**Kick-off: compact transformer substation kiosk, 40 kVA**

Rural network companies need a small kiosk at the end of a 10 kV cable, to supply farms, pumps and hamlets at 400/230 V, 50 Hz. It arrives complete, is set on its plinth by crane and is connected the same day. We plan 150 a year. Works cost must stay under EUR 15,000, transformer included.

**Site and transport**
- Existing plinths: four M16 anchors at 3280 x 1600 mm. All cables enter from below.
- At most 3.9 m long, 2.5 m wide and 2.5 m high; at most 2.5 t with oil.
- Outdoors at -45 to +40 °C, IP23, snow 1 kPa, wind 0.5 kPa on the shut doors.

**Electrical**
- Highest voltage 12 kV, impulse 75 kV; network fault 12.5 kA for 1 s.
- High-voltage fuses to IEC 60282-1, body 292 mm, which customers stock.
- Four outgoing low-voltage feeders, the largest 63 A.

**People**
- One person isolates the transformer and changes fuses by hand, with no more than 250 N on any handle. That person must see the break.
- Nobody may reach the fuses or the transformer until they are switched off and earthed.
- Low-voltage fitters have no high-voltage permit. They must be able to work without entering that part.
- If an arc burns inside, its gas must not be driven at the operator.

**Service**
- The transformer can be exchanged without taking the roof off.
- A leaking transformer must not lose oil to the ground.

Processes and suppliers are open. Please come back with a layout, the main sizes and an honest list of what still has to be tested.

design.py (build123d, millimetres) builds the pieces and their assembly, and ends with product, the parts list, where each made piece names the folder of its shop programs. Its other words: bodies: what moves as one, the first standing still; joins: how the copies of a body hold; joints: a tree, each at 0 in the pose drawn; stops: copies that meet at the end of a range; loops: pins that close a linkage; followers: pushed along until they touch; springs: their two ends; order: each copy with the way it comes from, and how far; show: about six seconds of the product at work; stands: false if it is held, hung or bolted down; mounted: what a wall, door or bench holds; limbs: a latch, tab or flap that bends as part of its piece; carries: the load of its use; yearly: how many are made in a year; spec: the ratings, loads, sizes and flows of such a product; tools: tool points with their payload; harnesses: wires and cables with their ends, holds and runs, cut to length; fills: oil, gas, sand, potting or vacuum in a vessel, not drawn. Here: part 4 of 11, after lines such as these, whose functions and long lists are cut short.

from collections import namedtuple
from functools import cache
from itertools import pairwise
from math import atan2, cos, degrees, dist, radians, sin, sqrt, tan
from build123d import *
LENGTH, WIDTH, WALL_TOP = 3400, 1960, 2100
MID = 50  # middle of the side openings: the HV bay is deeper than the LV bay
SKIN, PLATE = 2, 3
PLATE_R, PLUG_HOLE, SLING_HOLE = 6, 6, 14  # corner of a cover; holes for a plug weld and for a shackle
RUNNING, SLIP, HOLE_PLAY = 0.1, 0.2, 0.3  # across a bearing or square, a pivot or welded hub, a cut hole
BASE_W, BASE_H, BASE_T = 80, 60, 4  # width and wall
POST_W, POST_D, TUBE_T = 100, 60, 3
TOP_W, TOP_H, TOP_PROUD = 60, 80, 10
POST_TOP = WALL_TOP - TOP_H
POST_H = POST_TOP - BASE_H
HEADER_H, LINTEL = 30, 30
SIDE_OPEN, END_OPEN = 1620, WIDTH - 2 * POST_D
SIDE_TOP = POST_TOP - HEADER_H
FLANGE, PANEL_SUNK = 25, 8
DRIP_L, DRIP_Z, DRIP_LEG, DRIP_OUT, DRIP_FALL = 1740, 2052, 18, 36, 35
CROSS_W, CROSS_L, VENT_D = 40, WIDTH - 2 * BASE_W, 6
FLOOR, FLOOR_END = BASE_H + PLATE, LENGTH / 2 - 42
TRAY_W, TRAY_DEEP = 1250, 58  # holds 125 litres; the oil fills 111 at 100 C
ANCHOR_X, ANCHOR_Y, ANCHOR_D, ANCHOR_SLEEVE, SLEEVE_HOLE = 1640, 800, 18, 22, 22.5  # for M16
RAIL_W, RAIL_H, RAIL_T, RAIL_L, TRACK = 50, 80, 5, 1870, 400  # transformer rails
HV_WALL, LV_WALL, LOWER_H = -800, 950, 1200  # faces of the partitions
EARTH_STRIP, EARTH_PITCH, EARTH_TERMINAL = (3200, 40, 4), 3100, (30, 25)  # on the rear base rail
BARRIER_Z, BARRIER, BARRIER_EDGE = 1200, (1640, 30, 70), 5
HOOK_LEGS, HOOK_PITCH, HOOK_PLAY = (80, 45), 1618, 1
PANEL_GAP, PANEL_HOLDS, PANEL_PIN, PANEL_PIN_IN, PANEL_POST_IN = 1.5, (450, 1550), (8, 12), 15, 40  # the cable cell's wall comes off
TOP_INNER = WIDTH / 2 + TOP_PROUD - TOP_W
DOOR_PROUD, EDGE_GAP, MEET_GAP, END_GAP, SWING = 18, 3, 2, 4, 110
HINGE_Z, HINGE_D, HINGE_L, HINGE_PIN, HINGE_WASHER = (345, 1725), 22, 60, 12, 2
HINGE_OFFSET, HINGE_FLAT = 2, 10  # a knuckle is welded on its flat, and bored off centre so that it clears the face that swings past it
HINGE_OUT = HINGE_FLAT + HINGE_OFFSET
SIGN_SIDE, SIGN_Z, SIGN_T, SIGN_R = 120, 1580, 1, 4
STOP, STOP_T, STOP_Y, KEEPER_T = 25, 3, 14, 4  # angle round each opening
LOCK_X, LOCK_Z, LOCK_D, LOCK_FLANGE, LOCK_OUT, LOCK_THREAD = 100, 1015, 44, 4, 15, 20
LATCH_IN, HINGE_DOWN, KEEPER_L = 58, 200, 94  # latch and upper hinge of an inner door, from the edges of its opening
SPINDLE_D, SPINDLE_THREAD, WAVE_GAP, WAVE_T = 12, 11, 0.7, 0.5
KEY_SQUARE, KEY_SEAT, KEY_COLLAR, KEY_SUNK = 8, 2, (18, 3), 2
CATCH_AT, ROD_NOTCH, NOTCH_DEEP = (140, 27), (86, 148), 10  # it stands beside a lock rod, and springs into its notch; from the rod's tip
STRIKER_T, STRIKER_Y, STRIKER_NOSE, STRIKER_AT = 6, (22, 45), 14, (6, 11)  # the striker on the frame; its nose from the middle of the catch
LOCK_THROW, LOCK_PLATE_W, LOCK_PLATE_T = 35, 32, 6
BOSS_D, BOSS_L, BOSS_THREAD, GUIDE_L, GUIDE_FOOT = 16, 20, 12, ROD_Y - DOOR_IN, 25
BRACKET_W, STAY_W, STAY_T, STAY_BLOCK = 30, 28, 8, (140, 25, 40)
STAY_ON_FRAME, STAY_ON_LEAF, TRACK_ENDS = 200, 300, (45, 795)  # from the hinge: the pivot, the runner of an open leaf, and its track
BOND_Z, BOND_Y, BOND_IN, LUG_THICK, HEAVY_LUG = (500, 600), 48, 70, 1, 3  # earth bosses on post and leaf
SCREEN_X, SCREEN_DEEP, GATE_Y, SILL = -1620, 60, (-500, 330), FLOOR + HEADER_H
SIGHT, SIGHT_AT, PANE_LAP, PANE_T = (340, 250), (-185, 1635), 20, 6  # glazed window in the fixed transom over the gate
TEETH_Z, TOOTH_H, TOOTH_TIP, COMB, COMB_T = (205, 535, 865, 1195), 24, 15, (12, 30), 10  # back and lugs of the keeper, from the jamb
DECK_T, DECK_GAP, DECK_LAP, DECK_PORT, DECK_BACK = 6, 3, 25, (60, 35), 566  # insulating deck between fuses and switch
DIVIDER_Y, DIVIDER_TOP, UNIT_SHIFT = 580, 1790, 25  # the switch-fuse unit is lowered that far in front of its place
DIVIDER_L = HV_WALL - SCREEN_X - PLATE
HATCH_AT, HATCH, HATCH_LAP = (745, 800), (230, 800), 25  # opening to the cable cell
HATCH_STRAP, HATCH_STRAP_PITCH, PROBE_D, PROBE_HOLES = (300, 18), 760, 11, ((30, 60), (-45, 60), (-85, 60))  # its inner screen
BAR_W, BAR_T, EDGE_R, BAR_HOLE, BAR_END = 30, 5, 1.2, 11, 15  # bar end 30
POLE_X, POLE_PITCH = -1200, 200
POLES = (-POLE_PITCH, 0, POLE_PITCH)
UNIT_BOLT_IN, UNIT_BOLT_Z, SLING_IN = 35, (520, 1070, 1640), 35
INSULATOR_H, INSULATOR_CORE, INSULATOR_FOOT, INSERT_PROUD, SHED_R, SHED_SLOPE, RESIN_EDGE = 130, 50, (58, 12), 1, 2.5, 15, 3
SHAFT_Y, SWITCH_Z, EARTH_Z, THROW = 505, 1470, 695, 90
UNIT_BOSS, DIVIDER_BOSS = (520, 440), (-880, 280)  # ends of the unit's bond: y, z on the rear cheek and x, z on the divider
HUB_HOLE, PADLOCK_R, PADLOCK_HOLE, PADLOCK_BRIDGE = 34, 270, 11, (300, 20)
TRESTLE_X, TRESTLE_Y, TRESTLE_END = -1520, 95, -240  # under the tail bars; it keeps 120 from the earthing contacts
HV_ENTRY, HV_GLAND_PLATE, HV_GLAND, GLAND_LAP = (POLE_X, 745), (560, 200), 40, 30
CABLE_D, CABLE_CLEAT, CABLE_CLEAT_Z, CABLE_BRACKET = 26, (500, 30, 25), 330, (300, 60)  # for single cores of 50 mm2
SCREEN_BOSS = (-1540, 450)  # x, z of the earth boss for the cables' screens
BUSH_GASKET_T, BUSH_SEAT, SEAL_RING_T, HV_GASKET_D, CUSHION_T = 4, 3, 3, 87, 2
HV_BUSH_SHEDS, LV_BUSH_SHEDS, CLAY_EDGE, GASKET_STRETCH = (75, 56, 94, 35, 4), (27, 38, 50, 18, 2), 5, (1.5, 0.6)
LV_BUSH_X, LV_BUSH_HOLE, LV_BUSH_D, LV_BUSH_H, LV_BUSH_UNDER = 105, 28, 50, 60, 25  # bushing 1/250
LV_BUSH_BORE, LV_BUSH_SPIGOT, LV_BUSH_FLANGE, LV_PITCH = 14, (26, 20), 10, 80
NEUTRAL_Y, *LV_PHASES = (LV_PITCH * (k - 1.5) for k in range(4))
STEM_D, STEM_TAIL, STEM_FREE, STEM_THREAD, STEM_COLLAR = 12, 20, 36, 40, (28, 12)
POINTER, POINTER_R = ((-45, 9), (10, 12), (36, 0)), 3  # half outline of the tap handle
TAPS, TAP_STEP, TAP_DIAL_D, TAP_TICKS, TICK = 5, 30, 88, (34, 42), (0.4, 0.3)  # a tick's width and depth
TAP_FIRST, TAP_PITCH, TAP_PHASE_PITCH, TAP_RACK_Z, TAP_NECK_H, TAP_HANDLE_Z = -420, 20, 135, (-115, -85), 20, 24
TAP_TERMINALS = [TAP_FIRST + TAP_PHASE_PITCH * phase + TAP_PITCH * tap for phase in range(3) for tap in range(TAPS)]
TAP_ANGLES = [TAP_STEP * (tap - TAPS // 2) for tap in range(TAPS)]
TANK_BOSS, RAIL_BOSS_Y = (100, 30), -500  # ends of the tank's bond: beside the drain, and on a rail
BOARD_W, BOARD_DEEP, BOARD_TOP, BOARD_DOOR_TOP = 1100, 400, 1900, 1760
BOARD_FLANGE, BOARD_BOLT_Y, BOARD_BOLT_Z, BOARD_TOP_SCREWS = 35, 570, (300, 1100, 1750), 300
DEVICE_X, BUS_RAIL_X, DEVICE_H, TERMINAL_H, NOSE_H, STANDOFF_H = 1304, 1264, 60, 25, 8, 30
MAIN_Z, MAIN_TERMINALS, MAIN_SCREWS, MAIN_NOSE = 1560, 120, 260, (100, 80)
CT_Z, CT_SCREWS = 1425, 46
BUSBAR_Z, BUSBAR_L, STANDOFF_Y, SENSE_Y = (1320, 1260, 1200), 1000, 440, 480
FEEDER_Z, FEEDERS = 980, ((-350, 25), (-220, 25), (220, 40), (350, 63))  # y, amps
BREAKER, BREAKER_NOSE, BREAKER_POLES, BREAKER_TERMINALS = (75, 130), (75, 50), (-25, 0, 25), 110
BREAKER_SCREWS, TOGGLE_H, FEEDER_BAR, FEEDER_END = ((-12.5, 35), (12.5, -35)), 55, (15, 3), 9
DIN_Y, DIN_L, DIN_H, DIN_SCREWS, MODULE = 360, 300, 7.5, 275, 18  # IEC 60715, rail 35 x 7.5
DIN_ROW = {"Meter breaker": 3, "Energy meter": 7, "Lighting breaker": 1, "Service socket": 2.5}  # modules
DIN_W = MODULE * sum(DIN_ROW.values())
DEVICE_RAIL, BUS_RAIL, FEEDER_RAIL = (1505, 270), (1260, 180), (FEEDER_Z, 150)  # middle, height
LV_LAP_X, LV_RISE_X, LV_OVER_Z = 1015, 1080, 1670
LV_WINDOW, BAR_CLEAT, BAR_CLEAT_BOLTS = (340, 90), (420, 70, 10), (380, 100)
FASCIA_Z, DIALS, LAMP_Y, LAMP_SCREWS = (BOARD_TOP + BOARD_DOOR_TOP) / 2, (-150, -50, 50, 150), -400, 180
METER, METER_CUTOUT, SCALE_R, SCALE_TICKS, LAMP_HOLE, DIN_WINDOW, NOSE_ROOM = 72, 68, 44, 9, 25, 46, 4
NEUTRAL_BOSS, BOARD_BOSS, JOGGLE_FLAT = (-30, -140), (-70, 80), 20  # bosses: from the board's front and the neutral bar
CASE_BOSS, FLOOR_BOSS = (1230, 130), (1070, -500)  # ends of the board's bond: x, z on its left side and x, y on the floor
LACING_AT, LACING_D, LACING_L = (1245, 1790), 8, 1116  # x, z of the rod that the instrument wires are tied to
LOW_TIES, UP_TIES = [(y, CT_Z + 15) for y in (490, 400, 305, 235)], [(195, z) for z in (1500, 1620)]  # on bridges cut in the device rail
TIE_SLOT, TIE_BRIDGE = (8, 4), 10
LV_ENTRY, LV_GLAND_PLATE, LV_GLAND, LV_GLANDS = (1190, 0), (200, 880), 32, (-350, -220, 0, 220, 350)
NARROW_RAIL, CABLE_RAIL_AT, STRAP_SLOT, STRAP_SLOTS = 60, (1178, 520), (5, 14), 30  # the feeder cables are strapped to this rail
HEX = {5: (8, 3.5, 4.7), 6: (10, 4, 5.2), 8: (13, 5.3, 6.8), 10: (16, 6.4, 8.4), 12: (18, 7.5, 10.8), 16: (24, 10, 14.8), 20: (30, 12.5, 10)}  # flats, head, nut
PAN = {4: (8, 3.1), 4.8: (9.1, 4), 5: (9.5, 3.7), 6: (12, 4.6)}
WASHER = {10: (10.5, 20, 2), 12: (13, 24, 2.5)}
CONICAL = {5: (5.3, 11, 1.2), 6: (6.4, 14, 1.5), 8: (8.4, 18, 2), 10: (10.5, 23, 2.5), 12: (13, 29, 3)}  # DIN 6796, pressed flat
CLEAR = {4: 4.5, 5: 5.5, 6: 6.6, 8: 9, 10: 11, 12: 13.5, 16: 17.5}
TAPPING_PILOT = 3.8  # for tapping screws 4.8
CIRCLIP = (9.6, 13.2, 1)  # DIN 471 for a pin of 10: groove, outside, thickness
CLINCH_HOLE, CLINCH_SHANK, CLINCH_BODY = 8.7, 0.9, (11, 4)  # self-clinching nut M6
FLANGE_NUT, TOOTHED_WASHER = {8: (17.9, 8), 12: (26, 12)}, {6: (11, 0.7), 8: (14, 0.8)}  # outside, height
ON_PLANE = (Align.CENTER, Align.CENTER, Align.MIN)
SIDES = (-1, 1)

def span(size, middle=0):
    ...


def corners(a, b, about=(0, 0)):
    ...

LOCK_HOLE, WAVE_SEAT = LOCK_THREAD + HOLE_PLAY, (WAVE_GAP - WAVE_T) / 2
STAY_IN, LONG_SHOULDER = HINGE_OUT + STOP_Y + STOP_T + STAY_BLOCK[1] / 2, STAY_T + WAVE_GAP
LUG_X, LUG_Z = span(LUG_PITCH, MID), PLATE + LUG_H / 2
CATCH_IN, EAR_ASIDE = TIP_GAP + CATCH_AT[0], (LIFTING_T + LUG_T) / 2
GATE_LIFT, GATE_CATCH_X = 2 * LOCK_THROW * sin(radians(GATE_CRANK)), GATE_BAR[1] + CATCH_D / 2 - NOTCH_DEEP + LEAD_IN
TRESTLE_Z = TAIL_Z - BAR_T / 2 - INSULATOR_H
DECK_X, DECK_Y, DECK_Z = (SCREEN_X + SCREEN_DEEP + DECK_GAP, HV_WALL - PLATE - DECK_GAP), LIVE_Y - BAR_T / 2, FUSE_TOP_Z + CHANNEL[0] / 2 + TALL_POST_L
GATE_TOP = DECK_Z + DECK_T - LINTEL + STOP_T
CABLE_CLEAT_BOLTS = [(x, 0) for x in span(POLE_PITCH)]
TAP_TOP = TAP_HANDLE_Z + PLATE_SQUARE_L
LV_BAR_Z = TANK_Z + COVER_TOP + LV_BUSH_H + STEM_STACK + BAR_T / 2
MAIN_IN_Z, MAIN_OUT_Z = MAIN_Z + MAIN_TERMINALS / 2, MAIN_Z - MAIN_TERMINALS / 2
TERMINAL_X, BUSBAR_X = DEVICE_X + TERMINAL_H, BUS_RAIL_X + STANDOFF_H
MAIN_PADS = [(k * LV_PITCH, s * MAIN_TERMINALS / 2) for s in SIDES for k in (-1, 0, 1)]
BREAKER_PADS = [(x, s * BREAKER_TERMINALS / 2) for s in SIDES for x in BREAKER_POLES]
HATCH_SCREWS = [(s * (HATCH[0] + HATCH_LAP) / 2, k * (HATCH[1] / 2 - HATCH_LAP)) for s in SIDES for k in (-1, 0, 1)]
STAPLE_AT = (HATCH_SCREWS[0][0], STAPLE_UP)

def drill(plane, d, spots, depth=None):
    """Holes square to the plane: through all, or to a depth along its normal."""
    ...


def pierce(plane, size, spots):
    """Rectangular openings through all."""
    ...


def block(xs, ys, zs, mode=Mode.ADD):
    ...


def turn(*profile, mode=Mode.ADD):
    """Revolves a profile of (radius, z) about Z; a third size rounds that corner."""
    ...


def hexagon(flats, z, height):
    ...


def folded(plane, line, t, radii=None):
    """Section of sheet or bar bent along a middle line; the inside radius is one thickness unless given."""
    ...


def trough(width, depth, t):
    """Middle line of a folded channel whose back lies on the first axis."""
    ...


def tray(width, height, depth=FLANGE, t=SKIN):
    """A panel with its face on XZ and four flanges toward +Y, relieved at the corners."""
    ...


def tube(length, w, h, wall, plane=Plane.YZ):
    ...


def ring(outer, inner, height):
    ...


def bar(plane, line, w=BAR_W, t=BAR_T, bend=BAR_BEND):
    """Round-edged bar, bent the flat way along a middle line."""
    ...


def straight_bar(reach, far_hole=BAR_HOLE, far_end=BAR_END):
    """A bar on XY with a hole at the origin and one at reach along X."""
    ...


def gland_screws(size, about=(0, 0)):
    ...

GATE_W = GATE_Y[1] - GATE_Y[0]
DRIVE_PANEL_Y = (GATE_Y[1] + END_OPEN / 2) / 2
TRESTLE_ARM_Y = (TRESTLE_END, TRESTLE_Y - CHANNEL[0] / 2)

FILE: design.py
@cache
def make_lv_bushing_foot():
    with BuildPart() as part:
        bore, socket, rim = (d / 2 for d in (LV_BUSH_BORE, LV_BUSH_HOLE, LV_BUSH_D))
        turn((bore, 0), (rim, 0, CLAY_EDGE), (rim, LV_BUSH_UNDER), (socket, LV_BUSH_UNDER), (socket, LV_BUSH_FLANGE), (bore, LV_BUSH_FLANGE))
    return part.part


@cache
def make_lv_bushing_gasket():
    with BuildPart() as part:
        ring(LV_BUSH_D, LV_BUSH_SPIGOT[0] - GASKET_STRETCH[1], BUSH_GASKET_T)  # stretched over the spigot
    return part.part


@cache
def make_tap_changer():
    """Off-circuit rack switch; its sealed M20 neck passes the cover at z = 0."""
    with BuildPart() as part:
        turn((0, TAP_RACK_Z[1]), (20, TAP_RACK_Z[1]), (20, 0), (LOCK_THREAD / 2, 0), (LOCK_THREAD / 2, TAP_NECK_H), (0, TAP_NECK_H))
        block(span(36), (TAP_FIRST - TAP_PITCH, 25), TAP_RACK_Z)
        with Locations(*[(0, y, TAP_RACK_Z[0]) for y in TAP_TERMINALS]):
            Cylinder(3, 16)
        drill(Plane.XY.offset(TAP_NECK_H), SPINDLE_D + RUNNING, [(0, 0)], -60)
    return part.part


@cache
def make_tap_changer_spindle():
    with BuildPart() as part:
        turn((0, -40), (SPINDLE_D / 2, -40), (SPINDLE_D / 2, TAP_HANDLE_Z), (0, TAP_HANDLE_Z))
        block(span(KEY_SQUARE), span(KEY_SQUARE), (TAP_HANDLE_Z, TAP_TOP))
        drill(Plane.XY.offset(TAP_TOP), 5, [(0, 0)], -BOSS_THREAD)
    return part.part


@cache
def make_tap_dial():
    """Clamped under the tap changer's nut, with a tick for each tap."""
    with BuildPart() as part:
        ring(TAP_DIAL_D, LOCK_HOLE, SIGN_T)
        with BuildSketch(Plane.XY.offset(SIGN_T)):
            with PolarLocations(sum(TAP_TICKS) / 2, TAPS, TAP_ANGLES[0], TAPS * TAP_STEP):
                Rectangle(TAP_TICKS[1] - TAP_TICKS[0], TICK[0])
        extrude(amount=-TICK[1], mode=Mode.SUBTRACT)
    return part.part


@cache
def make_tap_handle():
    with BuildPart() as part:
        with BuildSketch() as outline:
            Polygon(*[(x, -y) for x, y in POINTER], *POINTER[-2::-1], align=None)
            fillet(outline.vertices(), POINTER_R)
            Rectangle(KEY_SQUARE + RUNNING, KEY_SQUARE + RUNNING, mode=Mode.SUBTRACT)
        extrude(amount=LOCK_PLATE_T)
    return part.part


# ================================================================ LV board
def joggle(reach, t, end):
    """Middle line of a bar that lies on a busbar at the origin and steps out, at 45 degrees, to a terminal at reach along Z."""
    way, step, flat = (1 if reach > 0 else -1), TERMINAL_X - BUSBAR_X - BAR_T, JOGGLE_FLAT
    return [(t / 2, -way * end), (t / 2, way * flat), (step + t / 2, way * (flat + step)), (step + t / 2, reach + way * end)]


DROPS, FEEDS = [MAIN_OUT_Z - z for z in BUSBAR_Z], [FEEDER_Z + BREAKER_TERMINALS / 2 - z for z in BUSBAR_Z]
DROPPER_LINES, FEEDER_LINES = [joggle(reach, BAR_T, BAR_END) for reach in DROPS], [joggle(reach, FEEDER_BAR[1], FEEDER_END) for reach in FEEDS]
RISER_FRONT, RISER_OVER, RISER_HOLE = TERMINAL_X + BAR_T / 2 - LV_LAP_X, LV_OVER_Z - LV_BAR_Z, MAIN_IN_Z - LV_BAR_Z
LV_RISER_LINE = [(-BAR_END, BAR_T), (LV_RISE_X - LV_LAP_X, BAR_T), (LV_RISE_X - LV_LAP_X, RISER_OVER), (RISER_FRONT, RISER_OVER), (RISER_FRONT, RISER_HOLE - BAR_END)]
BUSBAR_LINE = [(x, BAR_T / 2) for x in span(BUSBAR_L)]


@cache
def make_lv_link_bar():
    with BuildPart() as part:
        straight_bar(LV_LAP_X - MID - LV_BUSH_X, STEM_D + 1)
    return part.part


@cache
def make_bar_cleat():
    """Two of them close the partition's window round the four bars."""
    with BuildPart() as part:
        block(span(BAR_CLEAT[0]), (0, BAR_CLEAT[1]), (0, BAR_CLEAT[2]))
        with BuildSketch():
            with Locations(*[(y, 0) for y in (NEUTRAL_Y, *LV_PHASES)]):
                SlotCenterToCenter(BAR_W, BAR_T)
        extrude(amount=BAR_CLEAT[2], mode=Mode.SUBTRACT)
        drill(Plane.XY, CLEAR[8], corners(*BAR_CLEAT_BOLTS))
    return part.part


@cache
def make_lv_riser():
    with BuildPart() as part:
        bar(Plane.XZ, LV_RISER_LINE)
        drill(Plane.XY, BAR_HOLE, [(0, 0)])
        drill(Plane.YZ.offset(RISER_FRONT - BAR_T), BAR_HOLE, [(0, RISER_HOLE)], 2 * BAR_T)
    return part.part


def dropper_bar(phase):
    bar(Plane.XZ, DROPPER_LINES[phase])
    drill(Plane.YZ, BAR_HOLE, [(0, 0), (0, DROPS[phase])])


def feeder_bar(phase):
    bar(Plane.XZ, FEEDER_LINES[phase], *FEEDER_BAR)
    drill(Plane.YZ, CLEAR[6], [(0, 0), (0, FEEDS[phase])])


def busbar(phase):
    bar(Plane.XZ, BUSBAR_LINE)
    drill(Plane.XY, CLEAR[8], [(s * STANDOFF_Y, 0) for s in SIDES])
    drill(Plane.XY, BAR_HOLE, [(LV_PHASES[phase], 0)])
    drill(Plane.XY, CLEAR[6], [(y + BREAKER_POLES[phase], 0) for y, _ in FEEDERS] + [(SENSE_Y, 0)])


@cache
def make_dropper_bar_a():
    with BuildPart() as part:
        dropper_bar(0)
    return part.part


@cache
def make_dropper_bar_b():
    with BuildPart() as part:
        dropper_bar(1)
    return part.part


@cache
def make_dropper_bar_c():
    with BuildPart() as part:
        dropper_bar(2)
    return part.part


@cache
def make_feeder_bar_a():
    with BuildPart() as part:
        feeder_bar(0)
    return part.part


@cache
def make_feeder_bar_b():
    with BuildPart() as part:
        feeder_bar(1)
    return part.part


@cache
def make_feeder_bar_c():
    with BuildPart() as part:
        feeder_bar(2)
    return part.part


@cache
def make_busbar_a():
    with BuildPart() as part:
        busbar(0)
    return part.part


@cache
def make_busbar_b():
    with BuildPart() as part:
        busbar(1)
    return part.part


@cache
def make_busbar_c():
    with BuildPart() as part:
        busbar(2)
    return part.part


@cache
def make_neutral_bar():
    with BuildPart() as part:
        bar(Plane.XZ, BUSBAR_LINE)
        drill(Plane.XY, CLEAR[8], [(y, 0) for y in (-SENSE_Y, -STANDOFF_Y, *LV_GLANDS, STANDOFF_Y)])
        drill(Plane.XY, BAR_HOLE, [(NEUTRAL_Y, 0)])
        drill(Plane.XY, CLEAR[6], [(SENSE_Y, 0)])
    return part.part


@cache
def make_board_side_right():
    """Its flanges point outward; the rear one is bolted to the partition."""
    with BuildPart() as part:
        tray(BOARD_DEEP, BOARD_TOP - FLOOR, BOARD_FLANGE)
        drill(Plane.YZ, CLEAR[8], [(BOARD_BOLT_Y - BOARD_W / 2, z - (BOARD_TOP + FLOOR) / 2) for z in BOARD_BOLT_Z], -BOARD_DEEP)
        drill(Plane.XY, TAPPING_PILOT, [(x, BOARD_BOLT_Y - BOARD_W / 2) for x in span(BOARD_TOP_SCREWS)], BOARD_TOP)
        drill(Plane.YZ, SLING_HOLE, [(BOARD_BOLT_Y - BOARD_W / 2, (BOARD_TOP - FLOOR) / 2 - SLING_IN)])
        drill(Plane.XZ, LACING_D + RUNNING, [(LACING_AT[0] - LV_WALL - BOARD_DEEP / 2, LACING_AT[1] - (BOARD_TOP + FLOOR) / 2)])
    return part.part


@cache
def make_board_side_left():
    with BuildPart() as part:
        add(make_board_side_right())
        mirror(about=Plane.XZ, mode=Mode.REPLACE)
    return part.part


@cache
def make_board_top():
    with BuildPart() as part:
        Box(BOARD_DEEP, BOARD_W + 2 * BOARD_FLANGE, SKIN, align=ON_PLANE)
        drill(Plane.XY, CLEAR[5], corners(BOARD_TOP_SCREWS, 2 * BOARD_BOLT_Y))
    return part.part


@cache
def make_board_sill():
    with BuildPart() as part:
        tube(BOARD_W, POST_D, HEADER_H, SKIN)
    return part.part


@cache
def make_board_lintel():
    with BuildPart() as part:
        tube(BOARD_W, LINTEL, LINTEL, SKIN)
    return part.part


@cache
def make_board_fascia():
    with BuildPart() as part:
        tray(BOARD_W, BOARD_TOP - BOARD_DOOR_TOP)
        pierce(Plane.XZ, (METER_CUTOUT, METER_CUTOUT), [(y, 0) for y in DIALS])  # cutout 68
        drill(Plane.XZ, TAPPING_PILOT, [(LAMP_Y + s * LAMP_SCREWS / 2, 0) for s in SIDES])
        drill(Plane.XZ, LAMP_HOLE, [(LAMP_Y, 0)])
    return part.part


@cache
def make_board_door():
    """The dead front: only the noses of the devices come through."""
    with BuildPart() as part:
        middle = (SILL + BOARD_DOOR_TOP) / 2
        tray(BOARD_W - 2 * EDGE_GAP, BOARD_DOOR_TOP - SILL - 2 * END_GAP)
        drill(Plane.XZ, LOCK_HOLE, [(BOARD_W / 2 - LATCH_IN, LOCK_Z - middle)])
        pierce(Plane.XZ, [v + NOSE_ROOM for v in MAIN_NOSE], [(LV_PHASES[1], MAIN_Z - middle)])
        pierce(Plane.XZ, [v + NOSE_ROOM for v in BREAKER_NOSE], [(y, FEEDER_Z - middle) for y, _ in FEEDERS])
        pierce(Plane.XZ, (DIN_W + NOSE_ROOM, DIN_WINDOW), [(DIN_Y, MAIN_Z - middle)])
    return part.part


def board_rail(height):
    """A folded channel along X, its face on XY and its flanges toward -Z."""
    extrude(folded(Plane.YZ, [(u, -v) for u, v in trough(height, FLANGE, PLATE)], PLATE), amount=BOARD_W / 2, both=True)


MAIN_NUTS = [(y, MAIN_Z - DEVICE_RAIL[0]) for y in span(MAIN_SCREWS, LV_PHASES[1])]
DEVICE_TAPS = {
    5: [(DIN_Y + s * DIN_SCREWS / 2, MAIN_Z - DEVICE_RAIL[0]) for s in SIDES],
    4: [(y + s * CT_SCREWS / 2, CT_Z + s * CT_SCREWS / 2 - DEVICE_RAIL[0]) for y in LV_PHASES for s in SIDES],
}
FEEDER_TAPS = [(y + u, v) for y, _ in FEEDERS for u, v in BREAKER_SCREWS]


@cache
def make_device_rail():
    with BuildPart() as part:
        board_rail(DEVICE_RAIL[1])
        drill(Plane.XY, CLINCH_HOLE, MAIN_NUTS)
        for thread, spots in DEVICE_TAPS.items():
            drill(Plane.XY, thread, spots)
        pierce(Plane.XY, TIE_SLOT, [(y, v) for y, z in LOW_TIES for v in span(TIE_BRIDGE, z - DEVICE_RAIL[0])])
        pierce(Plane.XY, TIE_SLOT[::-1], [(u, z - DEVICE_RAIL[0]) for y, z in UP_TIES for u in span(TIE_BRIDGE, y)])
    return part.part


@cache
def make_busbar_rail():
    with BuildPart() as part:
        board_rail(BUS_RAIL[1])
        drill(Plane.XY, CLEAR[8], [(s * STANDOFF_Y, z - BUS_RAIL[0]) for s in SIDES for z in BUSBAR_Z])
    return part.part


@cache
def make_feeder_rail():
    with BuildPart() as part:
        board_rail(FEEDER_RAIL[1])
        drill(Plane.XY, 4, FEEDER_TAPS)
    return part.part


@cache
def make_neutral_rail():
    with BuildPart() as part:
        board_rail(NARROW_RAIL)
        drill(Plane.XY, CLEAR[8], [(s * STANDOFF_Y, 0) for s in SIDES])
    return part.part


@cache
def make_cable_rail():
    with BuildPart() as part:
        board_rail(NARROW_RAIL)
        pierce(Plane.XY, STRAP_SLOT, [(x, 0) for y in LV_GLANDS for x in span(STRAP_SLOTS, y)])
    return part.part


@cache
def make_lacing_bar():
    with BuildPart() as part:
        Cylinder(LACING_D / 2, LACING_L)
    return part.part


@cache
def make_tie_mount():
    with BuildPart() as part:
        Box(19, 19, 2, align=ON_PLANE)
        Box(10, 8, 5, align=ON_PLANE)
        block(span(5), span(8), (2, 3.5), Mode.SUBTRACT)
    return part.part


@cache
def make_din_rail():
    """IEC 60715 top hat, 35 x 7.5."""
    with BuildPart() as part:
        block(span(DIN_L), span(27), (0, DIN_H))
        block(span(DIN_L), span(35), (DIN_H - 1, DIN_H))
        block(span(DIN_L), span(25), (1, DIN_H), Mode.SUBTRACT)
        with BuildSketch():
            with GridLocations(25, 0, 12, 1):
                SlotOverall(15, 5.3)
        extrude(amount=1, mode=Mode.SUBTRACT)
    return part.part

# ================================================================ Bought units; LV devices stand on XY, Y up
@cache
def make_standoff():
    with BuildPart() as part:
        turn((0, 0), (15, 0), (15, 6), (12, 10), (12, STANDOFF_H - 10), (15, STANDOFF_H - 6), (15, STANDOFF_H), (0, STANDOFF_H))
        drill(Plane.XY, 8, [(0, 0)], 12)
        drill(Plane.XY.offset(STANDOFF_H), 8, [(0, 0)], -12)
    return part.part


@cache
def make_main_switch():
    """A circuit breaker that trips at the transformer's rated current; its spreaders carry the terminals out to the bars' pitch."""
    with BuildPart() as part:
        Box(MAIN_SCREWS + 20, 40, 4, align=ON_PLANE)
        Box(230, MAIN_TERMINALS + 30, TERMINAL_H, align=ON_PLANE)
        Box(105, 84, DEVICE_H, align=ON_PLANE)
        with GridLocations(LV_PITCH, 0, 2, 1):
            Box(4, MAIN_TERMINALS + 30, DEVICE_H - 5, align=ON_PLANE)
        Box(*MAIN_NOSE, DEVICE_H + NOSE_H, align=ON_PLANE)
        drill(Plane.XY.offset(TERMINAL_H), 10, MAIN_PADS, -18)
        drill(Plane.XY, CLEAR[6], [(s * MAIN_SCREWS / 2, 0) for s in SIDES])
        drill(Plane.XY.offset(DEVICE_H + NOSE_H), 12.1, [(0, 0)], -30)
    return part.part


@cache
def make_main_switch_handle():
    with BuildPart() as part:
        Box(18, 72, 32, align=ON_PLANE)
        fillet(part.edges().filter_by(Axis.Z), 6)
        turn((0, -30), (6, -30), (6, 0), (28, 0), (26, 8), (0, 8))
    return part.part


@cache
def make_current_transformer():
    """CT window for a bar 30 x 10."""
    with BuildPart() as part:
        Box(60, CT_SCREWS + 14, 4, align=ON_PLANE)
        Box(60, 30, DEVICE_H - 2, align=ON_PLANE)
        pierce(Plane.XZ, (31, 11), [(0, TERMINAL_H + BAR_T / 2)])
        drill(Plane.XY, CLEAR[4], [(s * CT_SCREWS / 2, s * CT_SCREWS / 2) for s in SIDES])
    return part.part


@cache
def make_feeder_breaker():
    """With its own screws in the outgoing terminals."""
    screw = make_screw(6, 12)
    with BuildPart() as part:
        Box(*BREAKER, DEVICE_H, align=ON_PLANE)
        Box(*BREAKER_NOSE, DEVICE_H + NOSE_H, align=ON_PLANE)
        with Locations(*[(x, y, TERMINAL_H) for x, y in BREAKER_PADS]):
            Box(19, 22, DEVICE_H, align=ON_PLANE, mode=Mode.SUBTRACT)
        drill(Plane.XY.offset(TERMINAL_H), 6, BREAKER_PADS[3:], -15)
        with Locations(*[(x, y, TERMINAL_H) for x, y in BREAKER_PADS[:3]]):
            add(screw)
        drill(Plane.XY, CLEAR[4], BREAKER_SCREWS)
        drill(Plane.XY.offset(TERMINAL_H), 10, BREAKER_SCREWS, DEVICE_H)
        block(span(12.4), span(30), (TOGGLE_H - 8, DEVICE_H + NOSE_H), Mode.SUBTRACT)
        drill(Plane.YZ.offset(-10), 4.1, [(0, TOGGLE_H)], 20)
    return part.part


@cache
def make_breaker_toggle():
    with BuildPart() as part:
        Box(12, 7, 30, align=ON_PLANE)
        Cylinder(7, 12, rotation=(0, 90, 0))
        Cylinder(2, 19.6, rotation=(0, 90, 0))
    return part.part


def modular_case(modules):
    """DIN 43880 case with a DIN foot, whose floor is z = 0."""
    width = span(modules * MODULE - 0.2)
    block(width, span(90), (-5, 44))
    block(width, span(45), (44, 64))
    block(width, span(35.3), (-1.2, 0), Mode.SUBTRACT)
    block(width, span(32.6), (-5, 0), Mode.SUBTRACT)


def modular_breaker(poles):
    modular_case(poles)
    block(span(poles * MODULE - 6), (2, 10), (64, 74))
    drill(Plane.XY.offset(44), 7, [(MODULE * (k - (poles - 1) / 2), s * 34) for k in range(poles) for s in SIDES], -8)


@cache
def make_meter_breaker():
    with BuildPart() as part:
        modular_breaker(DIN_ROW["Meter breaker"])
    return part.part


@cache
def make_lighting_breaker():
    with BuildPart() as part:
        modular_breaker(DIN_ROW["Lighting breaker"])
    return part.part


@cache
def make_energy_meter():
    with BuildPart() as part:
        modular_case(DIN_ROW["Energy meter"])
        block(span(70, -15), span(24, 4), (63, 64), Mode.SUBTRACT)
        with Locations((42, 10, 64), (42, -6, 64)):
            Cylinder(4, 4)
    return part.part


@cache
def make_service_socket():
    with BuildPart() as part:
        modular_case(DIN_ROW["Service socket"])
        drill(Plane.XY.offset(64), 38, [(0, 0)], -17.5)
        drill(Plane.XY.offset(64), 5, [(s * 9.5, 0) for s in SIDES], -36)
    return part.part


@cache
def make_panel_meter():
    """Meter 72."""
    with BuildPart() as part:
        case, window, bezel, hub = METER_CUTOUT - 0.5, METER - 10, 6, (SCALE_R / 2, -SCALE_R / 2)
        block(span(case), span(case), (-45, 0))
        Box(METER, METER, bezel, align=ON_PLANE)
        block(span(window), span(window), (bezel - 1, bezel), Mode.SUBTRACT)
        with BuildSketch(Plane.XY.offset(bezel - 1)), Locations(hub):
            with PolarLocations(SCALE_R, SCALE_TICKS, 90, 90, endpoint=True):
                Rectangle(6, 1)
            Rectangle(SCALE_R - 6, 1, align=(Align.MAX, Align.CENTER))
            Circle(5)
        extrude(amount=-TICK[1], mode=Mode.SUBTRACT)
        for s in SIDES:
            block(span(METER_CUTOUT + 1), span(8, 24 * s), (-SKIN - 2, -SKIN))
    return part.part


@cache
def make_bulkhead_lamp():
    with BuildPart() as part:
        with BuildSketch():
            SlotOverall(160, 90)
        extrude(amount=75)
        fillet(part.edges().group_by(Axis.Z)[-1], 35)
        Box(LAMP_SCREWS + 16, 20, 4, align=ON_PLANE)
        drill(Plane.XY, CLEAR[5], [(s * LAMP_SCREWS / 2, 0) for s in SIDES])
    return part.part


@cache
def make_gland(thread):
    """With its blanking plug, until the site's cable is pulled in."""
    with BuildPart() as part:
        r = thread / 2
        turn((r - 5, 26), (r - 5, -13), (r, -13), (r, 0), (r + 2, 0), (r + 2, 26), (r - 3, 34), (0, 34), (0, 26))
        hexagon(thread + 6, 0, 6)
        hexagon(thread + 6, 12, 12)
    return part.part


@cache
def make_gland_nut(thread):
    with BuildPart() as part:
        hexagon(thread + 8, 0, 6)
        drill(Plane.XY, thread, [(0, 0)])
    return part.part


# ================================================================ Fasteners
@cache
def make_bolt(d, length):
    with BuildPart() as part:
        turn((0, 0), (0, -length), (d / 2 - 0.6, -length), (d / 2, 0.6 - length), (d / 2, 0))
        hexagon(HEX[d][0], 0, HEX[d][1])
    return part.part


@cache
def make_earth_screw(d=8, length=10):
    """Its captive toothed washer stands on z = 0."""
    with BuildPart() as part:
        across, high = TOOTHED_WASHER[d]
        Cylinder(across / 2, high, align=ON_PLANE)
        add(Pos(Z=high) * make_bolt(d, length))
    return part.part


@cache
def make_earthing_ball():
    """Fixed ball point 20, DIN 48088-1, for the clamp of a portable earth; its conical washer stands on z = 0."""
    with BuildPart() as part:
        _, washer, high = CONICAL[10]
        turn((0, -22), (5, -22), (5, 0), (washer / 2, 0), (washer / 2, high), (6, high), (6, 26), (0, 26))
        hexagon(19, high, 8)
        with Locations((0, 0, 30)):
            Sphere(10)
    return part.part


@cache
def make_screw(d, length):
    with BuildPart() as part:
        head, high = PAN[d]
        turn((0, -length), (d / 2 - 0.6, -length), (d / 2, 0.6 - length), (d / 2, 0), (head / 2, 0), (head / 2, 0.45 * high), (0.3 * head, high), (0, high))
        block(span(d), span(1), (high / 3, high), Mode.SUBTRACT)
        block(span(1), span(d), (high / 3, high), Mode.SUBTRACT)
    return part.part


@cache
def make_sems(make_plain, d, length):
    """DIN 6900-5: a bolt or screw whose captive conical washer stands, pressed flat, on z = 0."""
    plain, (_, outside, thick) = make_plain(d, length), CONICAL[d]
    with BuildPart() as part:
        Cylinder(outside / 2, thick, align=ON_PLANE)
        add(Pos(Z=thick) * plain)
    return part.part


@cache
def make_nut(d, thin=False):
    with BuildPart() as part:
        hexagon(HEX[d][0], 0, d / 2 if thin else HEX[d][2])
        drill(Plane.XY, d, [(0, 0)])
    return part.part


@cache
def make_sems_nut(d):
    """A nut whose captive conical washer stands, pressed flat, on z = 0."""
    plain, (_, outside, thick) = make_nut(d), CONICAL[d]
    with BuildPart() as part:
        ring(outside, d, thick)
        add(Pos(Z=thick) * plain)
    return part.part


@cache
def make_clinch_nut():
    with BuildPart() as part:
        body, high = CLINCH_BODY
        turn((3, -CLINCH_SHANK), (CLINCH_HOLE / 2, -CLINCH_SHANK), (CLINCH_HOLE / 2, 0), (body / 2, 0), (body / 2, high), (3, high))
    return part.part


@cache
def make_flange_nut(d):
    """DIN 6923."""
    with BuildPart() as part:
        flange, high = FLANGE_NUT[d]
        turn((0, 0), (flange / 2, 0), (flange / 2, 0.15 * high), (0, high / 2))
        hexagon(HEX[d][0], 0, high)
        drill(Plane.XY, d, [(0, 0)])
    return part.part


@cache
def make_circlip():
    with BuildPart() as part:
        groove, outside, thick = CIRCLIP
        ring(outside, groove, thick)  # without its eyes
        block(span(thick), (-outside, 0), (0, thick), Mode.SUBTRACT)
    return part.part


@cache
def make_conical_washer(d):
    with BuildPart() as part:
        ring(CONICAL[d][1], CONICAL[d][0], CONICAL[d][2])
    return part.part


@cache
def make_wave_washer(d):
    with BuildPart() as part:
        ring(WASHER[d][1], WASHER[d][0], WAVE_T)
    return part.part


@cache
def make_dowel(d, length):
    with BuildPart() as part:
        Cylinder(d / 2, length, align=ON_PLANE)
        chamfer(part.edges().filter_by(GeomType.CIRCLE), d / 10)
    return part.part


@cache
def make_stud(d, length):
    with BuildPart() as part:
        Cylinder(d / 2, length, align=(Align.CENTER, Align.CENTER, Align.MAX))
    return part.part


# ================================================================ Layout: where each copy sits, what holds it, and when it is fitted
AT, SEAT, BODIES, JOINS, ORDER = {}, {}, {"frame": []}, [], []
JOINTS, STOPS, LOOPS, SPRINGS, LEGS, FOLLOWERS = [], [], [], [], [], []
UP, DOWN, FRONT, BACK, TO_HV, TO_LV = (0, 0, 1), (0, 0, -1), (0, -1, 0), (0, 1, 0), (-1, 0, 0), (1, 0, 0)
FLIP, HALF_TURN = Rot(X=180), Rot(Z=180)
BENCHES = [ORDER]
# Shoulder screws, the screws and nuts of what turns, and the nuts in the tank go in with thread-locking compound; it is no join here


def on(origin, z=UP, x=None):
    """A place whose own Z, and X if given, point those ways."""
    return Plane(origin, x_dir=x or (BACK if z[0] else TO_LV), z_dir=z).location


def way_of(where, local):
    return [round(v, 6) for v in (where * Pos(*local)).position - where.position]


def point_of(where, local=(0, 0, 0)):
    return [round(v, 3) for v in (where * Pos(*local)).position]


def place(piece, *places, body="frame"):
    """Adds copies of a piece and gives their names."""
    names = [f"{piece}-{len(AT.get(piece, ())) + k + 1}" for k in range(len(places))]
    AT.setdefault(piece, []).extend(places)
    SEAT.update(zip(names, places))
    BODIES.setdefault(body, []).extend(names)
    return names


def put(names, way=UP, travel=100, then=()):
    """A step of the order; 'then' lists the further moves of the way out."""
    BENCHES[-1].append({"put": list(names), **({"path": [[travel * v for v in way], *then]} if then else {"from": list(way), "travel": travel})})
    return names


def join(kind, these, those):
    """Pairs them off; the shorter list is shared out evenly."""
    count = max(len(these), len(those))
    JOINS.extend([these[k * len(these) // count], those[k * len(those) // count], kind] for k in range(count))


def fit(piece, *places, way=UP, travel=60, then=(), body="frame", **joins):
    """Places copies, brings each in from its own 'way', and joins it: weld=[...], glue=[...]."""
    names, steps = place(piece, *places, body=body), {}
    for name in names:
        steps.setdefault(tuple(way_of(SEAT[name], way)), []).append(name)
    for direction, together in steps.items():
        put(together, direction, travel, then)
    for kind, others in joins.items():
        join(kind, names, others)
    return names


def begin(group):
    """What follows is built aside, until bring()."""
    BENCHES[-1].append({"group": group, "steps": []})
    BENCHES.append(BENCHES[-1][-1]["steps"])


def bring(*path, **how):
    BENCHES.pop()
    BENCHES[-1].append({"put": ["@" + BENCHES[-1][-1]["group"]], "path": [list(move) for move in path], **how})


def bolted(d, length, seats, grip=None, conical=False, body="frame", head="Bolt", nut="Nut", then=(), behind=()):
    """Bolts with their heads on the seats, nuts behind the grip; in joints that carry current both have captive conical washers."""
    rise, kind, nut = (CONICAL[d][2], f"Sems {head.lower()}", "Sems nut") if conical else (0, head, nut)
    bolts = fit(f"{kind} M{d}x{length}", *seats, travel=length - rise + 2, then=then, body=body)
    if grip:
        fit(f"{nut} M{d}", *[s * Pos(Z=-grip) * FLIP for s in seats], travel=length - grip - rise + 1, then=behind, body=body)
    return bolts


def clinched(piece, where, seats, way, **joins):
    """A sheet whose nuts are pressed in before it is welded in place."""
    begin(f"{piece} with its nuts")
    sheet = fit(piece, where, **joins)
    fit("Clinch nut M6", *seats, travel=20, press=sheet)
    bring(way)
    return sheet


def earth_point(seat, welded_to, body="frame", piece="Earth boss", length=BOSS_L, lug=LUG_THICK):
    """A welded stainless boss, left bare, with the screw for a ring lug."""
    boss = fit(piece, seat, travel=50, body=body, weld=welded_to)
    fit("Earth screw", seat * Pos(Z=length + lug), travel=30, body=body)
    return boss


def earth_terminal(seat, welded_to, lug=HEAVY_LUG):
    """The same for a bond that carries a fault of the network."""
    fit("Earth terminal", seat, travel=50, weld=welded_to)
    return bolted(12, 25, [seat * Pos(Z=EARTH_TERMINAL[1] + lug)], conical=True)


def joint(name, parent, where, limits=None, kind="hinge", axis=UP, **more):
    JOINTS.append({"name": name, "type": kind, "on": parent, "moves": name, "at": point_of(where), "axis": way_of(where, axis), **({"range": list(limits)} if limits else {}), **more})


def stop(name, at, these, those):
    STOPS.append({"joint": name, "at": at, "between": [these[0], those[0]]})


# ---------------------------------------------------------------- The welded body (MIG; sheets are stitch welded and sealed)
QUARTERS = [Rot(Z=a) for a in (0, 90, 180, 270)]
base_sides = fit("Base side rail", *[q * Pos(0, (BASE_W - WIDTH) / 2, BASE_H / 2) for q in QUARTERS[::2]])
base_ends = fit("Base end rail", *[q * Pos(0, (BASE_W - LENGTH) / 2, BASE_H / 2) for q in QUARTERS[1::2]])
cross_x = (HV_WALL, MID - (TRAY_W + CROSS_W) / 2, MID + (TRAY_W + CROSS_W) / 2, LV_WALL)
cross = fit("Cross member", *[Pos(x, 0, BASE_H / 2) * QUARTERS[1] for x in cross_x], travel=100)
oil_tray = fit("Oil tray", Pos(MID, 0, BASE_H - TRAY_DEEP) * Rot(X=90), way=BACK, travel=100, weld=cross[1:3])
fit("Anchor sleeve", *[Pos(*p, BASE_T) for p in corners(2 * ANCHOR_X, 2 * ANCHOR_Y)], travel=100, weld=base_ends[::-1])
hv_floor = clinched("HV floor", Pos(Z=BASE_H), [Pos(*p, BASE_H) * FLIP for p in gland_screws(HV_GLAND_PLATE, HV_ENTRY)], (0, 0, 60), weld=cross[:2] + base_ends[1:])
lv_floor = clinched("LV floor", Pos(Z=BASE_H), [Pos(*p, BASE_H) * FLIP for p in gland_screws(LV_GLAND_PLATE, LV_ENTRY)], (0, 0, 60), weld=cross[2:] + base_ends[:1])
floor_boss = earth_point(Pos(*FLOOR_BOSS, FLOOR), lv_floor)
rails = fit("Transformer rail", *[Pos(MID) * q * Pos(0, (TRACK - RAIL_W) / 2, BASE_H + RAIL_H / 2) for q in QUARTERS[1::2]])
for side_rail in base_sides:
    join("weld", base_ends + cross + oil_tray + hv_floor + lv_floor + rails, [side_rail])
rail_boss = earth_point(Pos(MID + TRACK / 2, RAIL_BOSS_Y, BASE_H + RAIL_H), rails[1:])
post_x = ((POST_W - LENGTH) / 2, MID - (SIDE_OPEN + POST_W) / 2, MID + (SIDE_OPEN + POST_W) / 2, (LENGTH - POST_W) / 2)
posts = fit("Post", *[Pos(x, s * (WIDTH - POST_D) / 2, BASE_H + POST_H / 2) for s in SIDES for x in post_x], weld=base_sides)
hv_posts, hv_jambs, lv_jambs, lv_posts = (posts[k::4] for k in range(4))
lower_z, upper_z = FLOOR + LOWER_H / 2, (FLOOR + LOWER_H + WALL_TOP) / 2
hv_partition = fit("HV partition", Pos(HV_WALL, 0, lower_z) * QUARTERS[3], way=BACK, travel=120, weld=hv_jambs + hv_floor)
lv_partition = fit("LV partition", Pos(LV_WALL, 0, lower_z) * QUARTERS[1], way=BACK, travel=120, weld=lv_jambs + lv_floor)
hv_upper = fit("HV upper partition", Pos(HV_WALL, 0, upper_z) * QUARTERS[3], way=BACK, travel=120, weld=hv_jambs + hv_partition)
fit("LV upper partition", Pos(LV_WALL, 0, upper_z) * QUARTERS[1], way=BACK, travel=120, weld=lv_jambs + lv_partition)
divider = fit("Divider", Pos(HV_WALL - DIVIDER_L / 2, DIVIDER_Y + PLATE, (FLOOR + DIVIDER_TOP) / 2) * HALF_TURN, way=TO_LV, travel=1000, weld=hv_floor + hv_partition + hv_upper)
trestle_feet = (((TRESTLE_X, TRESTLE_Y), FRONT), ((POLE_X + POLES[0], TRESTLE_END), TO_LV))
trestle_legs = fit("Trestle leg", *[on((*p, (FLOOR + TRESTLE_Z) / 2), side, UP) for p, side in trestle_feet], way=TO_LV, weld=hv_floor)
trestle_beam = fit("Trestle beam", on(((HV_WALL + TRESTLE_X) / 2, TRESTLE_Y, TRESTLE_Z), BACK), way=FRONT, weld=trestle_legs[:1] + hv_partition)
fit("Trestle arm", on((POLE_X + POLES[0], sum(TRESTLE_ARM_Y) / 2, TRESTLE_Z), TO_HV), way=FRONT, weld=trestle_legs[1:] + trestle_beam)
CABLE_SEAT = Pos(*HV_ENTRY, CABLE_CLEAT_Z) * HALF_TURN
fit("Cable bracket", CABLE_SEAT * Pos(Y=CABLE_CLEAT[1]), way=FRONT, weld=divider)
earth_terminal(on((SCREEN_BOSS[0], DIVIDER_Y + PLATE, SCREEN_BOSS[1]), BACK), divider, lug=0)
divider_boss = earth_terminal(on((DIVIDER_BOSS[0], DIVIDER_Y, DIVIDER_BOSS[1]), FRONT), divider)
COVER_SEAT = on((SCREEN_X, *HATCH_AT), TO_HV, FRONT)
drive_panel = clinched("Drive panel", Pos(SCREEN_X, DRIVE_PANEL_Y, FLOOR) * QUARTERS[3], [COVER_SEAT * Pos(*q, -PLATE) * FLIP for q in HATCH_SCREWS], (-200, 0, 0),
                       weld=hv_posts[1:] + hv_floor + divider)
fit("Padlock bridge", on((SCREEN_X - PADLOCK_BRIDGE[1], SHAFT_Y, (SWITCH_Z + EARTH_Z) / 2), TO_LV, UP), way=DOWN, weld=drive_panel)
fit("Padlock staple", COVER_SEAT * Pos(*STAPLE_AT), way=DOWN, travel=40, weld=drive_panel)
HATCH_SEAT = COVER_SEAT * Pos(Z=-HATCH_STRAP[1])
fit("Hatch strap", *[HATCH_SEAT * Pos(0, v, -PLATE) for v in span(HATCH_STRAP_PITCH)], way=DOWN, travel=40, weld=drive_panel)
screen = fit("Screen panel", Pos(SCREEN_X, (GATE_Y[0] - END_OPEN / 2) / 2, FLOOR) * QUARTERS[3], way=FRONT, travel=200, weld=hv_posts[:1] + hv_floor)
GATE = Pos(SCREEN_X, sum(GATE_Y) / 2) * QUARTERS[3]
fit("Gate sill", GATE * Pos(0, POST_D / 2, SILL - HEADER_H / 2), way=FRONT, travel=200, weld=drive_panel + screen + hv_floor)
LINTEL_AT = Pos(0, FLANGE + LINTEL / 2, LINTEL / 2 - STOP_T)
gate_lintel = fit("Gate lintel", GATE * LINTEL_AT * Pos(Z=GATE_TOP), travel=900, weld=drive_panel + screen)
fit("Switch cell floor", Pos(Z=DECK_Z + DECK_T), travel=900, weld=screen + hv_upper + gate_lintel)
transom = fit("Gate transom", GATE * Pos(Z=(GATE_TOP + WALL_TOP) / 2), way=FRONT, travel=200, weld=drive_panel + screen)
screen_header = fit("Screen header", Pos(SCREEN_X - LINTEL / 2, 0, POST_TOP + LINTEL / 2) * QUARTERS[3], travel=120, weld=drive_panel + transom + screen)
top_sides = fit("Top side rail", *[q * Pos(0, -TOP_INNER - TOP_W / 2, POST_TOP + TOP_H / 2) for q in QUARTERS[::2]], travel=120, weld=posts)
top_ends = fit("Top end rail", *[q * Pos(0, (TOP_W - LENGTH) / 2 - TOP_PROUD, POST_TOP + TOP_H / 2) for q in QUARTERS[1::2]], travel=120, weld=top_sides)
join("weld", top_ends, top_sides[::-1])
join("weld", top_ends[1:], screen_header)
EAR_SEATS = [Pos(x + EAR_ASIDE, 0, WALL_TOP) * q * Pos(Y=TOP_INNER) for q in QUARTERS[2::-2] for x in LUG_X]
fit("Roof ear", *EAR_SEATS, travel=100, weld=top_sides)
SIDE_WALLS = [Pos(MID) * q * Pos(Y=-WIDTH / 2) for q in QUARTERS[::2]]
headers = fit("Door header", *[wall * Pos(0, POST_D / 2, SIDE_TOP + HEADER_H / 2) for wall in SIDE_WALLS], way=FRONT, travel=100, weld=top_sides)
fit("Drip strip", *[wall * Pos(0, -TOP_PROUD, DRIP_Z) for wall in SIDE_WALLS], way=FRONT, weld=top_sides)
HV_PANELS, LV_PANELS = ([Pos(sum(xs) / 2) * q * Pos(0, PANEL_SUNK - WIDTH / 2, BASE_H + POST_H / 2) for q in QUARTERS[::2]] for xs in (post_x[:2], post_x[2:]))
for name, seats, beside in (("HV wall panel", HV_PANELS[:1], (hv_posts, hv_jambs)), ("LV wall panel", LV_PANELS, (lv_posts, lv_jambs))):
    panels = fit(name, *seats, way=FRONT)
    for members in (base_sides, *beside, top_sides):
        join("weld", panels, members[:len(panels)])
PANEL_HINGE = (post_x[1] - POST_W / 2, WIDTH / 2 - PANEL_SUNK - PANEL_PIN_IN)
fit("Panel pin", *[on((*PANEL_HINGE, z), TO_HV) for z in PANEL_HOLDS], travel=20, then=[(0, 100, 0)], weld=hv_jambs[1:])
STRIP = on((0, WIDTH / 2, BASE_H / 2), BACK)
earth_strip = fit("Earth strip", STRIP, weld=base_sides[1:])
fit("Earth terminal", *[STRIP * Pos(s * EARTH_PITCH / 2, 0, EARTH_STRIP[2]) for s in SIDES], weld=earth_strip)
hooks = fit("Barrier hook", *[Pos(MID + s * HOOK_PITCH / 2) * q * Pos(0, -END_OPEN / 2, BARRIER_Z) for q in QUARTERS[::2] for s in SIDES], way=BACK, weld=posts[1:3] + posts[5:7])

# Each doorway has its own axes: origin on the wall at its middle, X to the right, Y inward.
Doorway = namedtuple("Doorway", "name kind at width top left right sill head")
DOORWAYS = [
    Doorway("front", "Side", SIDE_WALLS[0], SIDE_OPEN, SIDE_TOP, hv_jambs[:1], lv_jambs[:1], base_sides[:1], headers[:1]),
    Doorway("rear", "Side", SIDE_WALLS[1], SIDE_OPEN, SIDE_TOP, lv_jambs[1:], hv_jambs[1:], base_sides[1:], headers[1:]),
    Doorway("LV", "End", QUARTERS[1] * Pos(Y=-LENGTH / 2), END_OPEN, POST_TOP, lv_posts[:1], lv_posts[1:], base_ends[:1], top_ends[:1]),
    Doorway("HV", "End", QUARTERS[3] * Pos(Y=-LENGTH / 2), END_OPEN, POST_TOP, hv_posts[1:], hv_posts[:1], base_ends[1:], top_ends[1:]),
]
GATEWAY = Doorway("HV gate", None, GATE, GATE_W, GATE_TOP, drive_panel, screen, None, gate_lintel)
BARRELS, BOND_BOSSES, DOOR_STOPS, STAY_TRACKS, BONDS = {}, {}, {}, {}, []
INNER = {name: f"Inner {name.lower()}" for name in ("Hinge barrel", "Hinge socket", "Stay block", "Stay track", "Guide post", "Side stiffener", "Frame striker")}


def painted(d, piece):
    """What is welded to an inner door or its frame is painted grey with it."""
    return piece if d.kind else INNER[piece]


def hinge_line(d, hand):
    """The hinge axis of a doorway's left (-1) or right (1) leaf, at the floor."""
    return d.at * Pos(hand * (d.width / 2 - EDGE_GAP + HINGE_OUT), -HINGE_OUT)


def knuckles(d, hand):
    """Where each hinge's barrel ends and its washer lies."""
    return [hinge_line(d, hand) * Pos(Z=min(z, d.top - HINGE_DOWN)) for z in HINGE_Z]


def stay_seat(d, hand, x, up=UP):
    """A place on the line of a shut leaf's stay, x from the hinge, its own X toward the doorway's middle."""
    return hinge_line(d, hand) * on((-hand * x, STAY_IN, d.top - STOP_T - STAY_BLOCK[2]), up, (-hand, 0, 0))


def fit_post(d, hand):
    """What a leaf needs on its frame: hinge barrels, stay block, earth boss."""
    post, inward = d.right if hand > 0 else d.left, (-hand, 0, 0)
    seats = [k * Pos(0, HINGE_OFFSET, -HINGE_L) for k in knuckles(d, hand)]
    BARRELS[d.name, hand] = fit(painted(d, "Hinge barrel"), *seats, way=FRONT, weld=post)
    fit(painted(d, "Stay block"), stay_seat(d, hand, STAY_ON_FRAME), way=DOWN, weld=DOOR_STOPS[d.name][1:2] if d.kind else d.head)
    BOND_BOSSES[d.name, hand] = earth_point(d.at * on((hand * d.width / 2, BOND_Y, BOND_Z[0]), inward), post)


def fit_keeper(d, hand):
    """The angle that the board door shuts on and its latch turns behind."""
    return fit("Latch keeper", d.at * on((hand * d.width / 2, FLANGE - DOOR_PROUD, LOCK_Z), (-hand, 0, 0), (0, 0, hand)), weld=d.right if hand > 0 else d.left)


def fit_frame_striker(d, catch_x):
    return fit(painted(d, "Frame striker"), d.at * Pos(catch_x + STRIKER_AT[0], 0, d.top - STOP_T), way=DOWN, weld=DOOR_STOPS[d.name][1:2] if d.kind else d.head)


for d in DOORWAYS:
    DOOR_STOPS[d.name] = fit(f"{d.kind} stop rail", d.at * Pos(0, STOP_Y, BASE_H), d.at * Pos(0, STOP_Y, d.top) * Rot(Y=180), way=FRONT, travel=100, weld=d.sill + d.head)
    DOOR_STOPS[d.name] += fit(f"{d.kind} stop upright", *[d.at * on((s * d.width / 2, STOP_Y, (BASE_H + d.top) / 2), (-s, 0, 0), (0, 0, s)) for s in SIDES], way=FRONT, travel=100, weld=d.left + d.right)
    for s in SIDES:
        fit_post(d, s)
fit_post(GATEWAY, 1)
GATE_JAMB = GATE * on((-GATE_W / 2, 0, 0), FRONT)
gate_keeper = fit("Gate keeper", GATE_JAMB * Pos(Z=DOOR_PROUD - FLANGE - COMB_T), weld=drive_panel)
FRAME_STRIKERS = {d.name: fit_frame_striker(d, LOCK_X + CATCH_AT[1] if d.kind else GATE_CATCH_X - GATE_W / 2) for d in (*DOORWAYS[:2], GATEWAY)}
fit("Window pane", GATE * on((SIGHT_AT[0], SKIN, SIGHT_AT[1]), BACK), travel=130, glue=transom)  # when the body has been coated

# ---------------------------------------------------------------- Cable entries
for name, entry, size, thread, spots in (
    ("HV", HV_ENTRY, HV_GLAND_PLATE, HV_GLAND, [(x, 0) for x in POLES]),
    ("LV", LV_ENTRY, LV_GLAND_PLATE, LV_GLAND, [(0, y) for y in LV_GLANDS]),
):
    begin(f"{name} cable entry")
    fit(f"{name} gland plate", Pos(*entry, FLOOR))
    fit(f"Gland M{thread}", *[Pos(*entry, FLOOR + PLATE) * Pos(*p) for p in spots])
    fit(f"Gland nut M{thread}", *[Pos(*entry, FLOOR) * Pos(*p) * FLIP for p in spots])
    bring((0, 0, 50), (0, 400, 0), (0, 0, WALL_TOP))
    bolted(6, 12, [Pos(*p, FLOOR + PLATE) for p in gland_screws(size, entry)])
for q in QUARTERS[::2]:
    fit("Cable cleat", CABLE_SEAT * q, travel=WALL_TOP)
bolted(8, 80, [CABLE_SEAT * on((x, CABLE_CLEAT[1] + PLATE, z), BACK) for x, z in CABLE_CLEAT_BOLTS], 2 * CABLE_CLEAT[1] + PLATE, nut="Flange nut", then=[(0, 0, 100)], behind=[(0, 0, 100)])


# ---------------------------------------------------------------- Arresters, wall bushings and the switch-fuse unit
def fit_insulator(seat, through, then=()):
    """A post insulator, cast on its two inserts and bolted from behind."""
    begin(f"insulator {len(AT.get('Post insulator', ())) + 1}")
    inserts = fit("Insulator insert", seat, way=TO_LV) + fit("Insulator electrode", seat * Pos(Z=INSULATOR_H) * FLIP, way=TO_LV)
    fit("Post insulator", seat, way=TO_LV, travel=100, overmould=inserts)
    bring(way_of(seat, (0, 0, 50)))
    bolted(10, 20, [seat * Pos(Z=-through) * FLIP], then=[way_of(seat, (0, 0, -50)), *then])
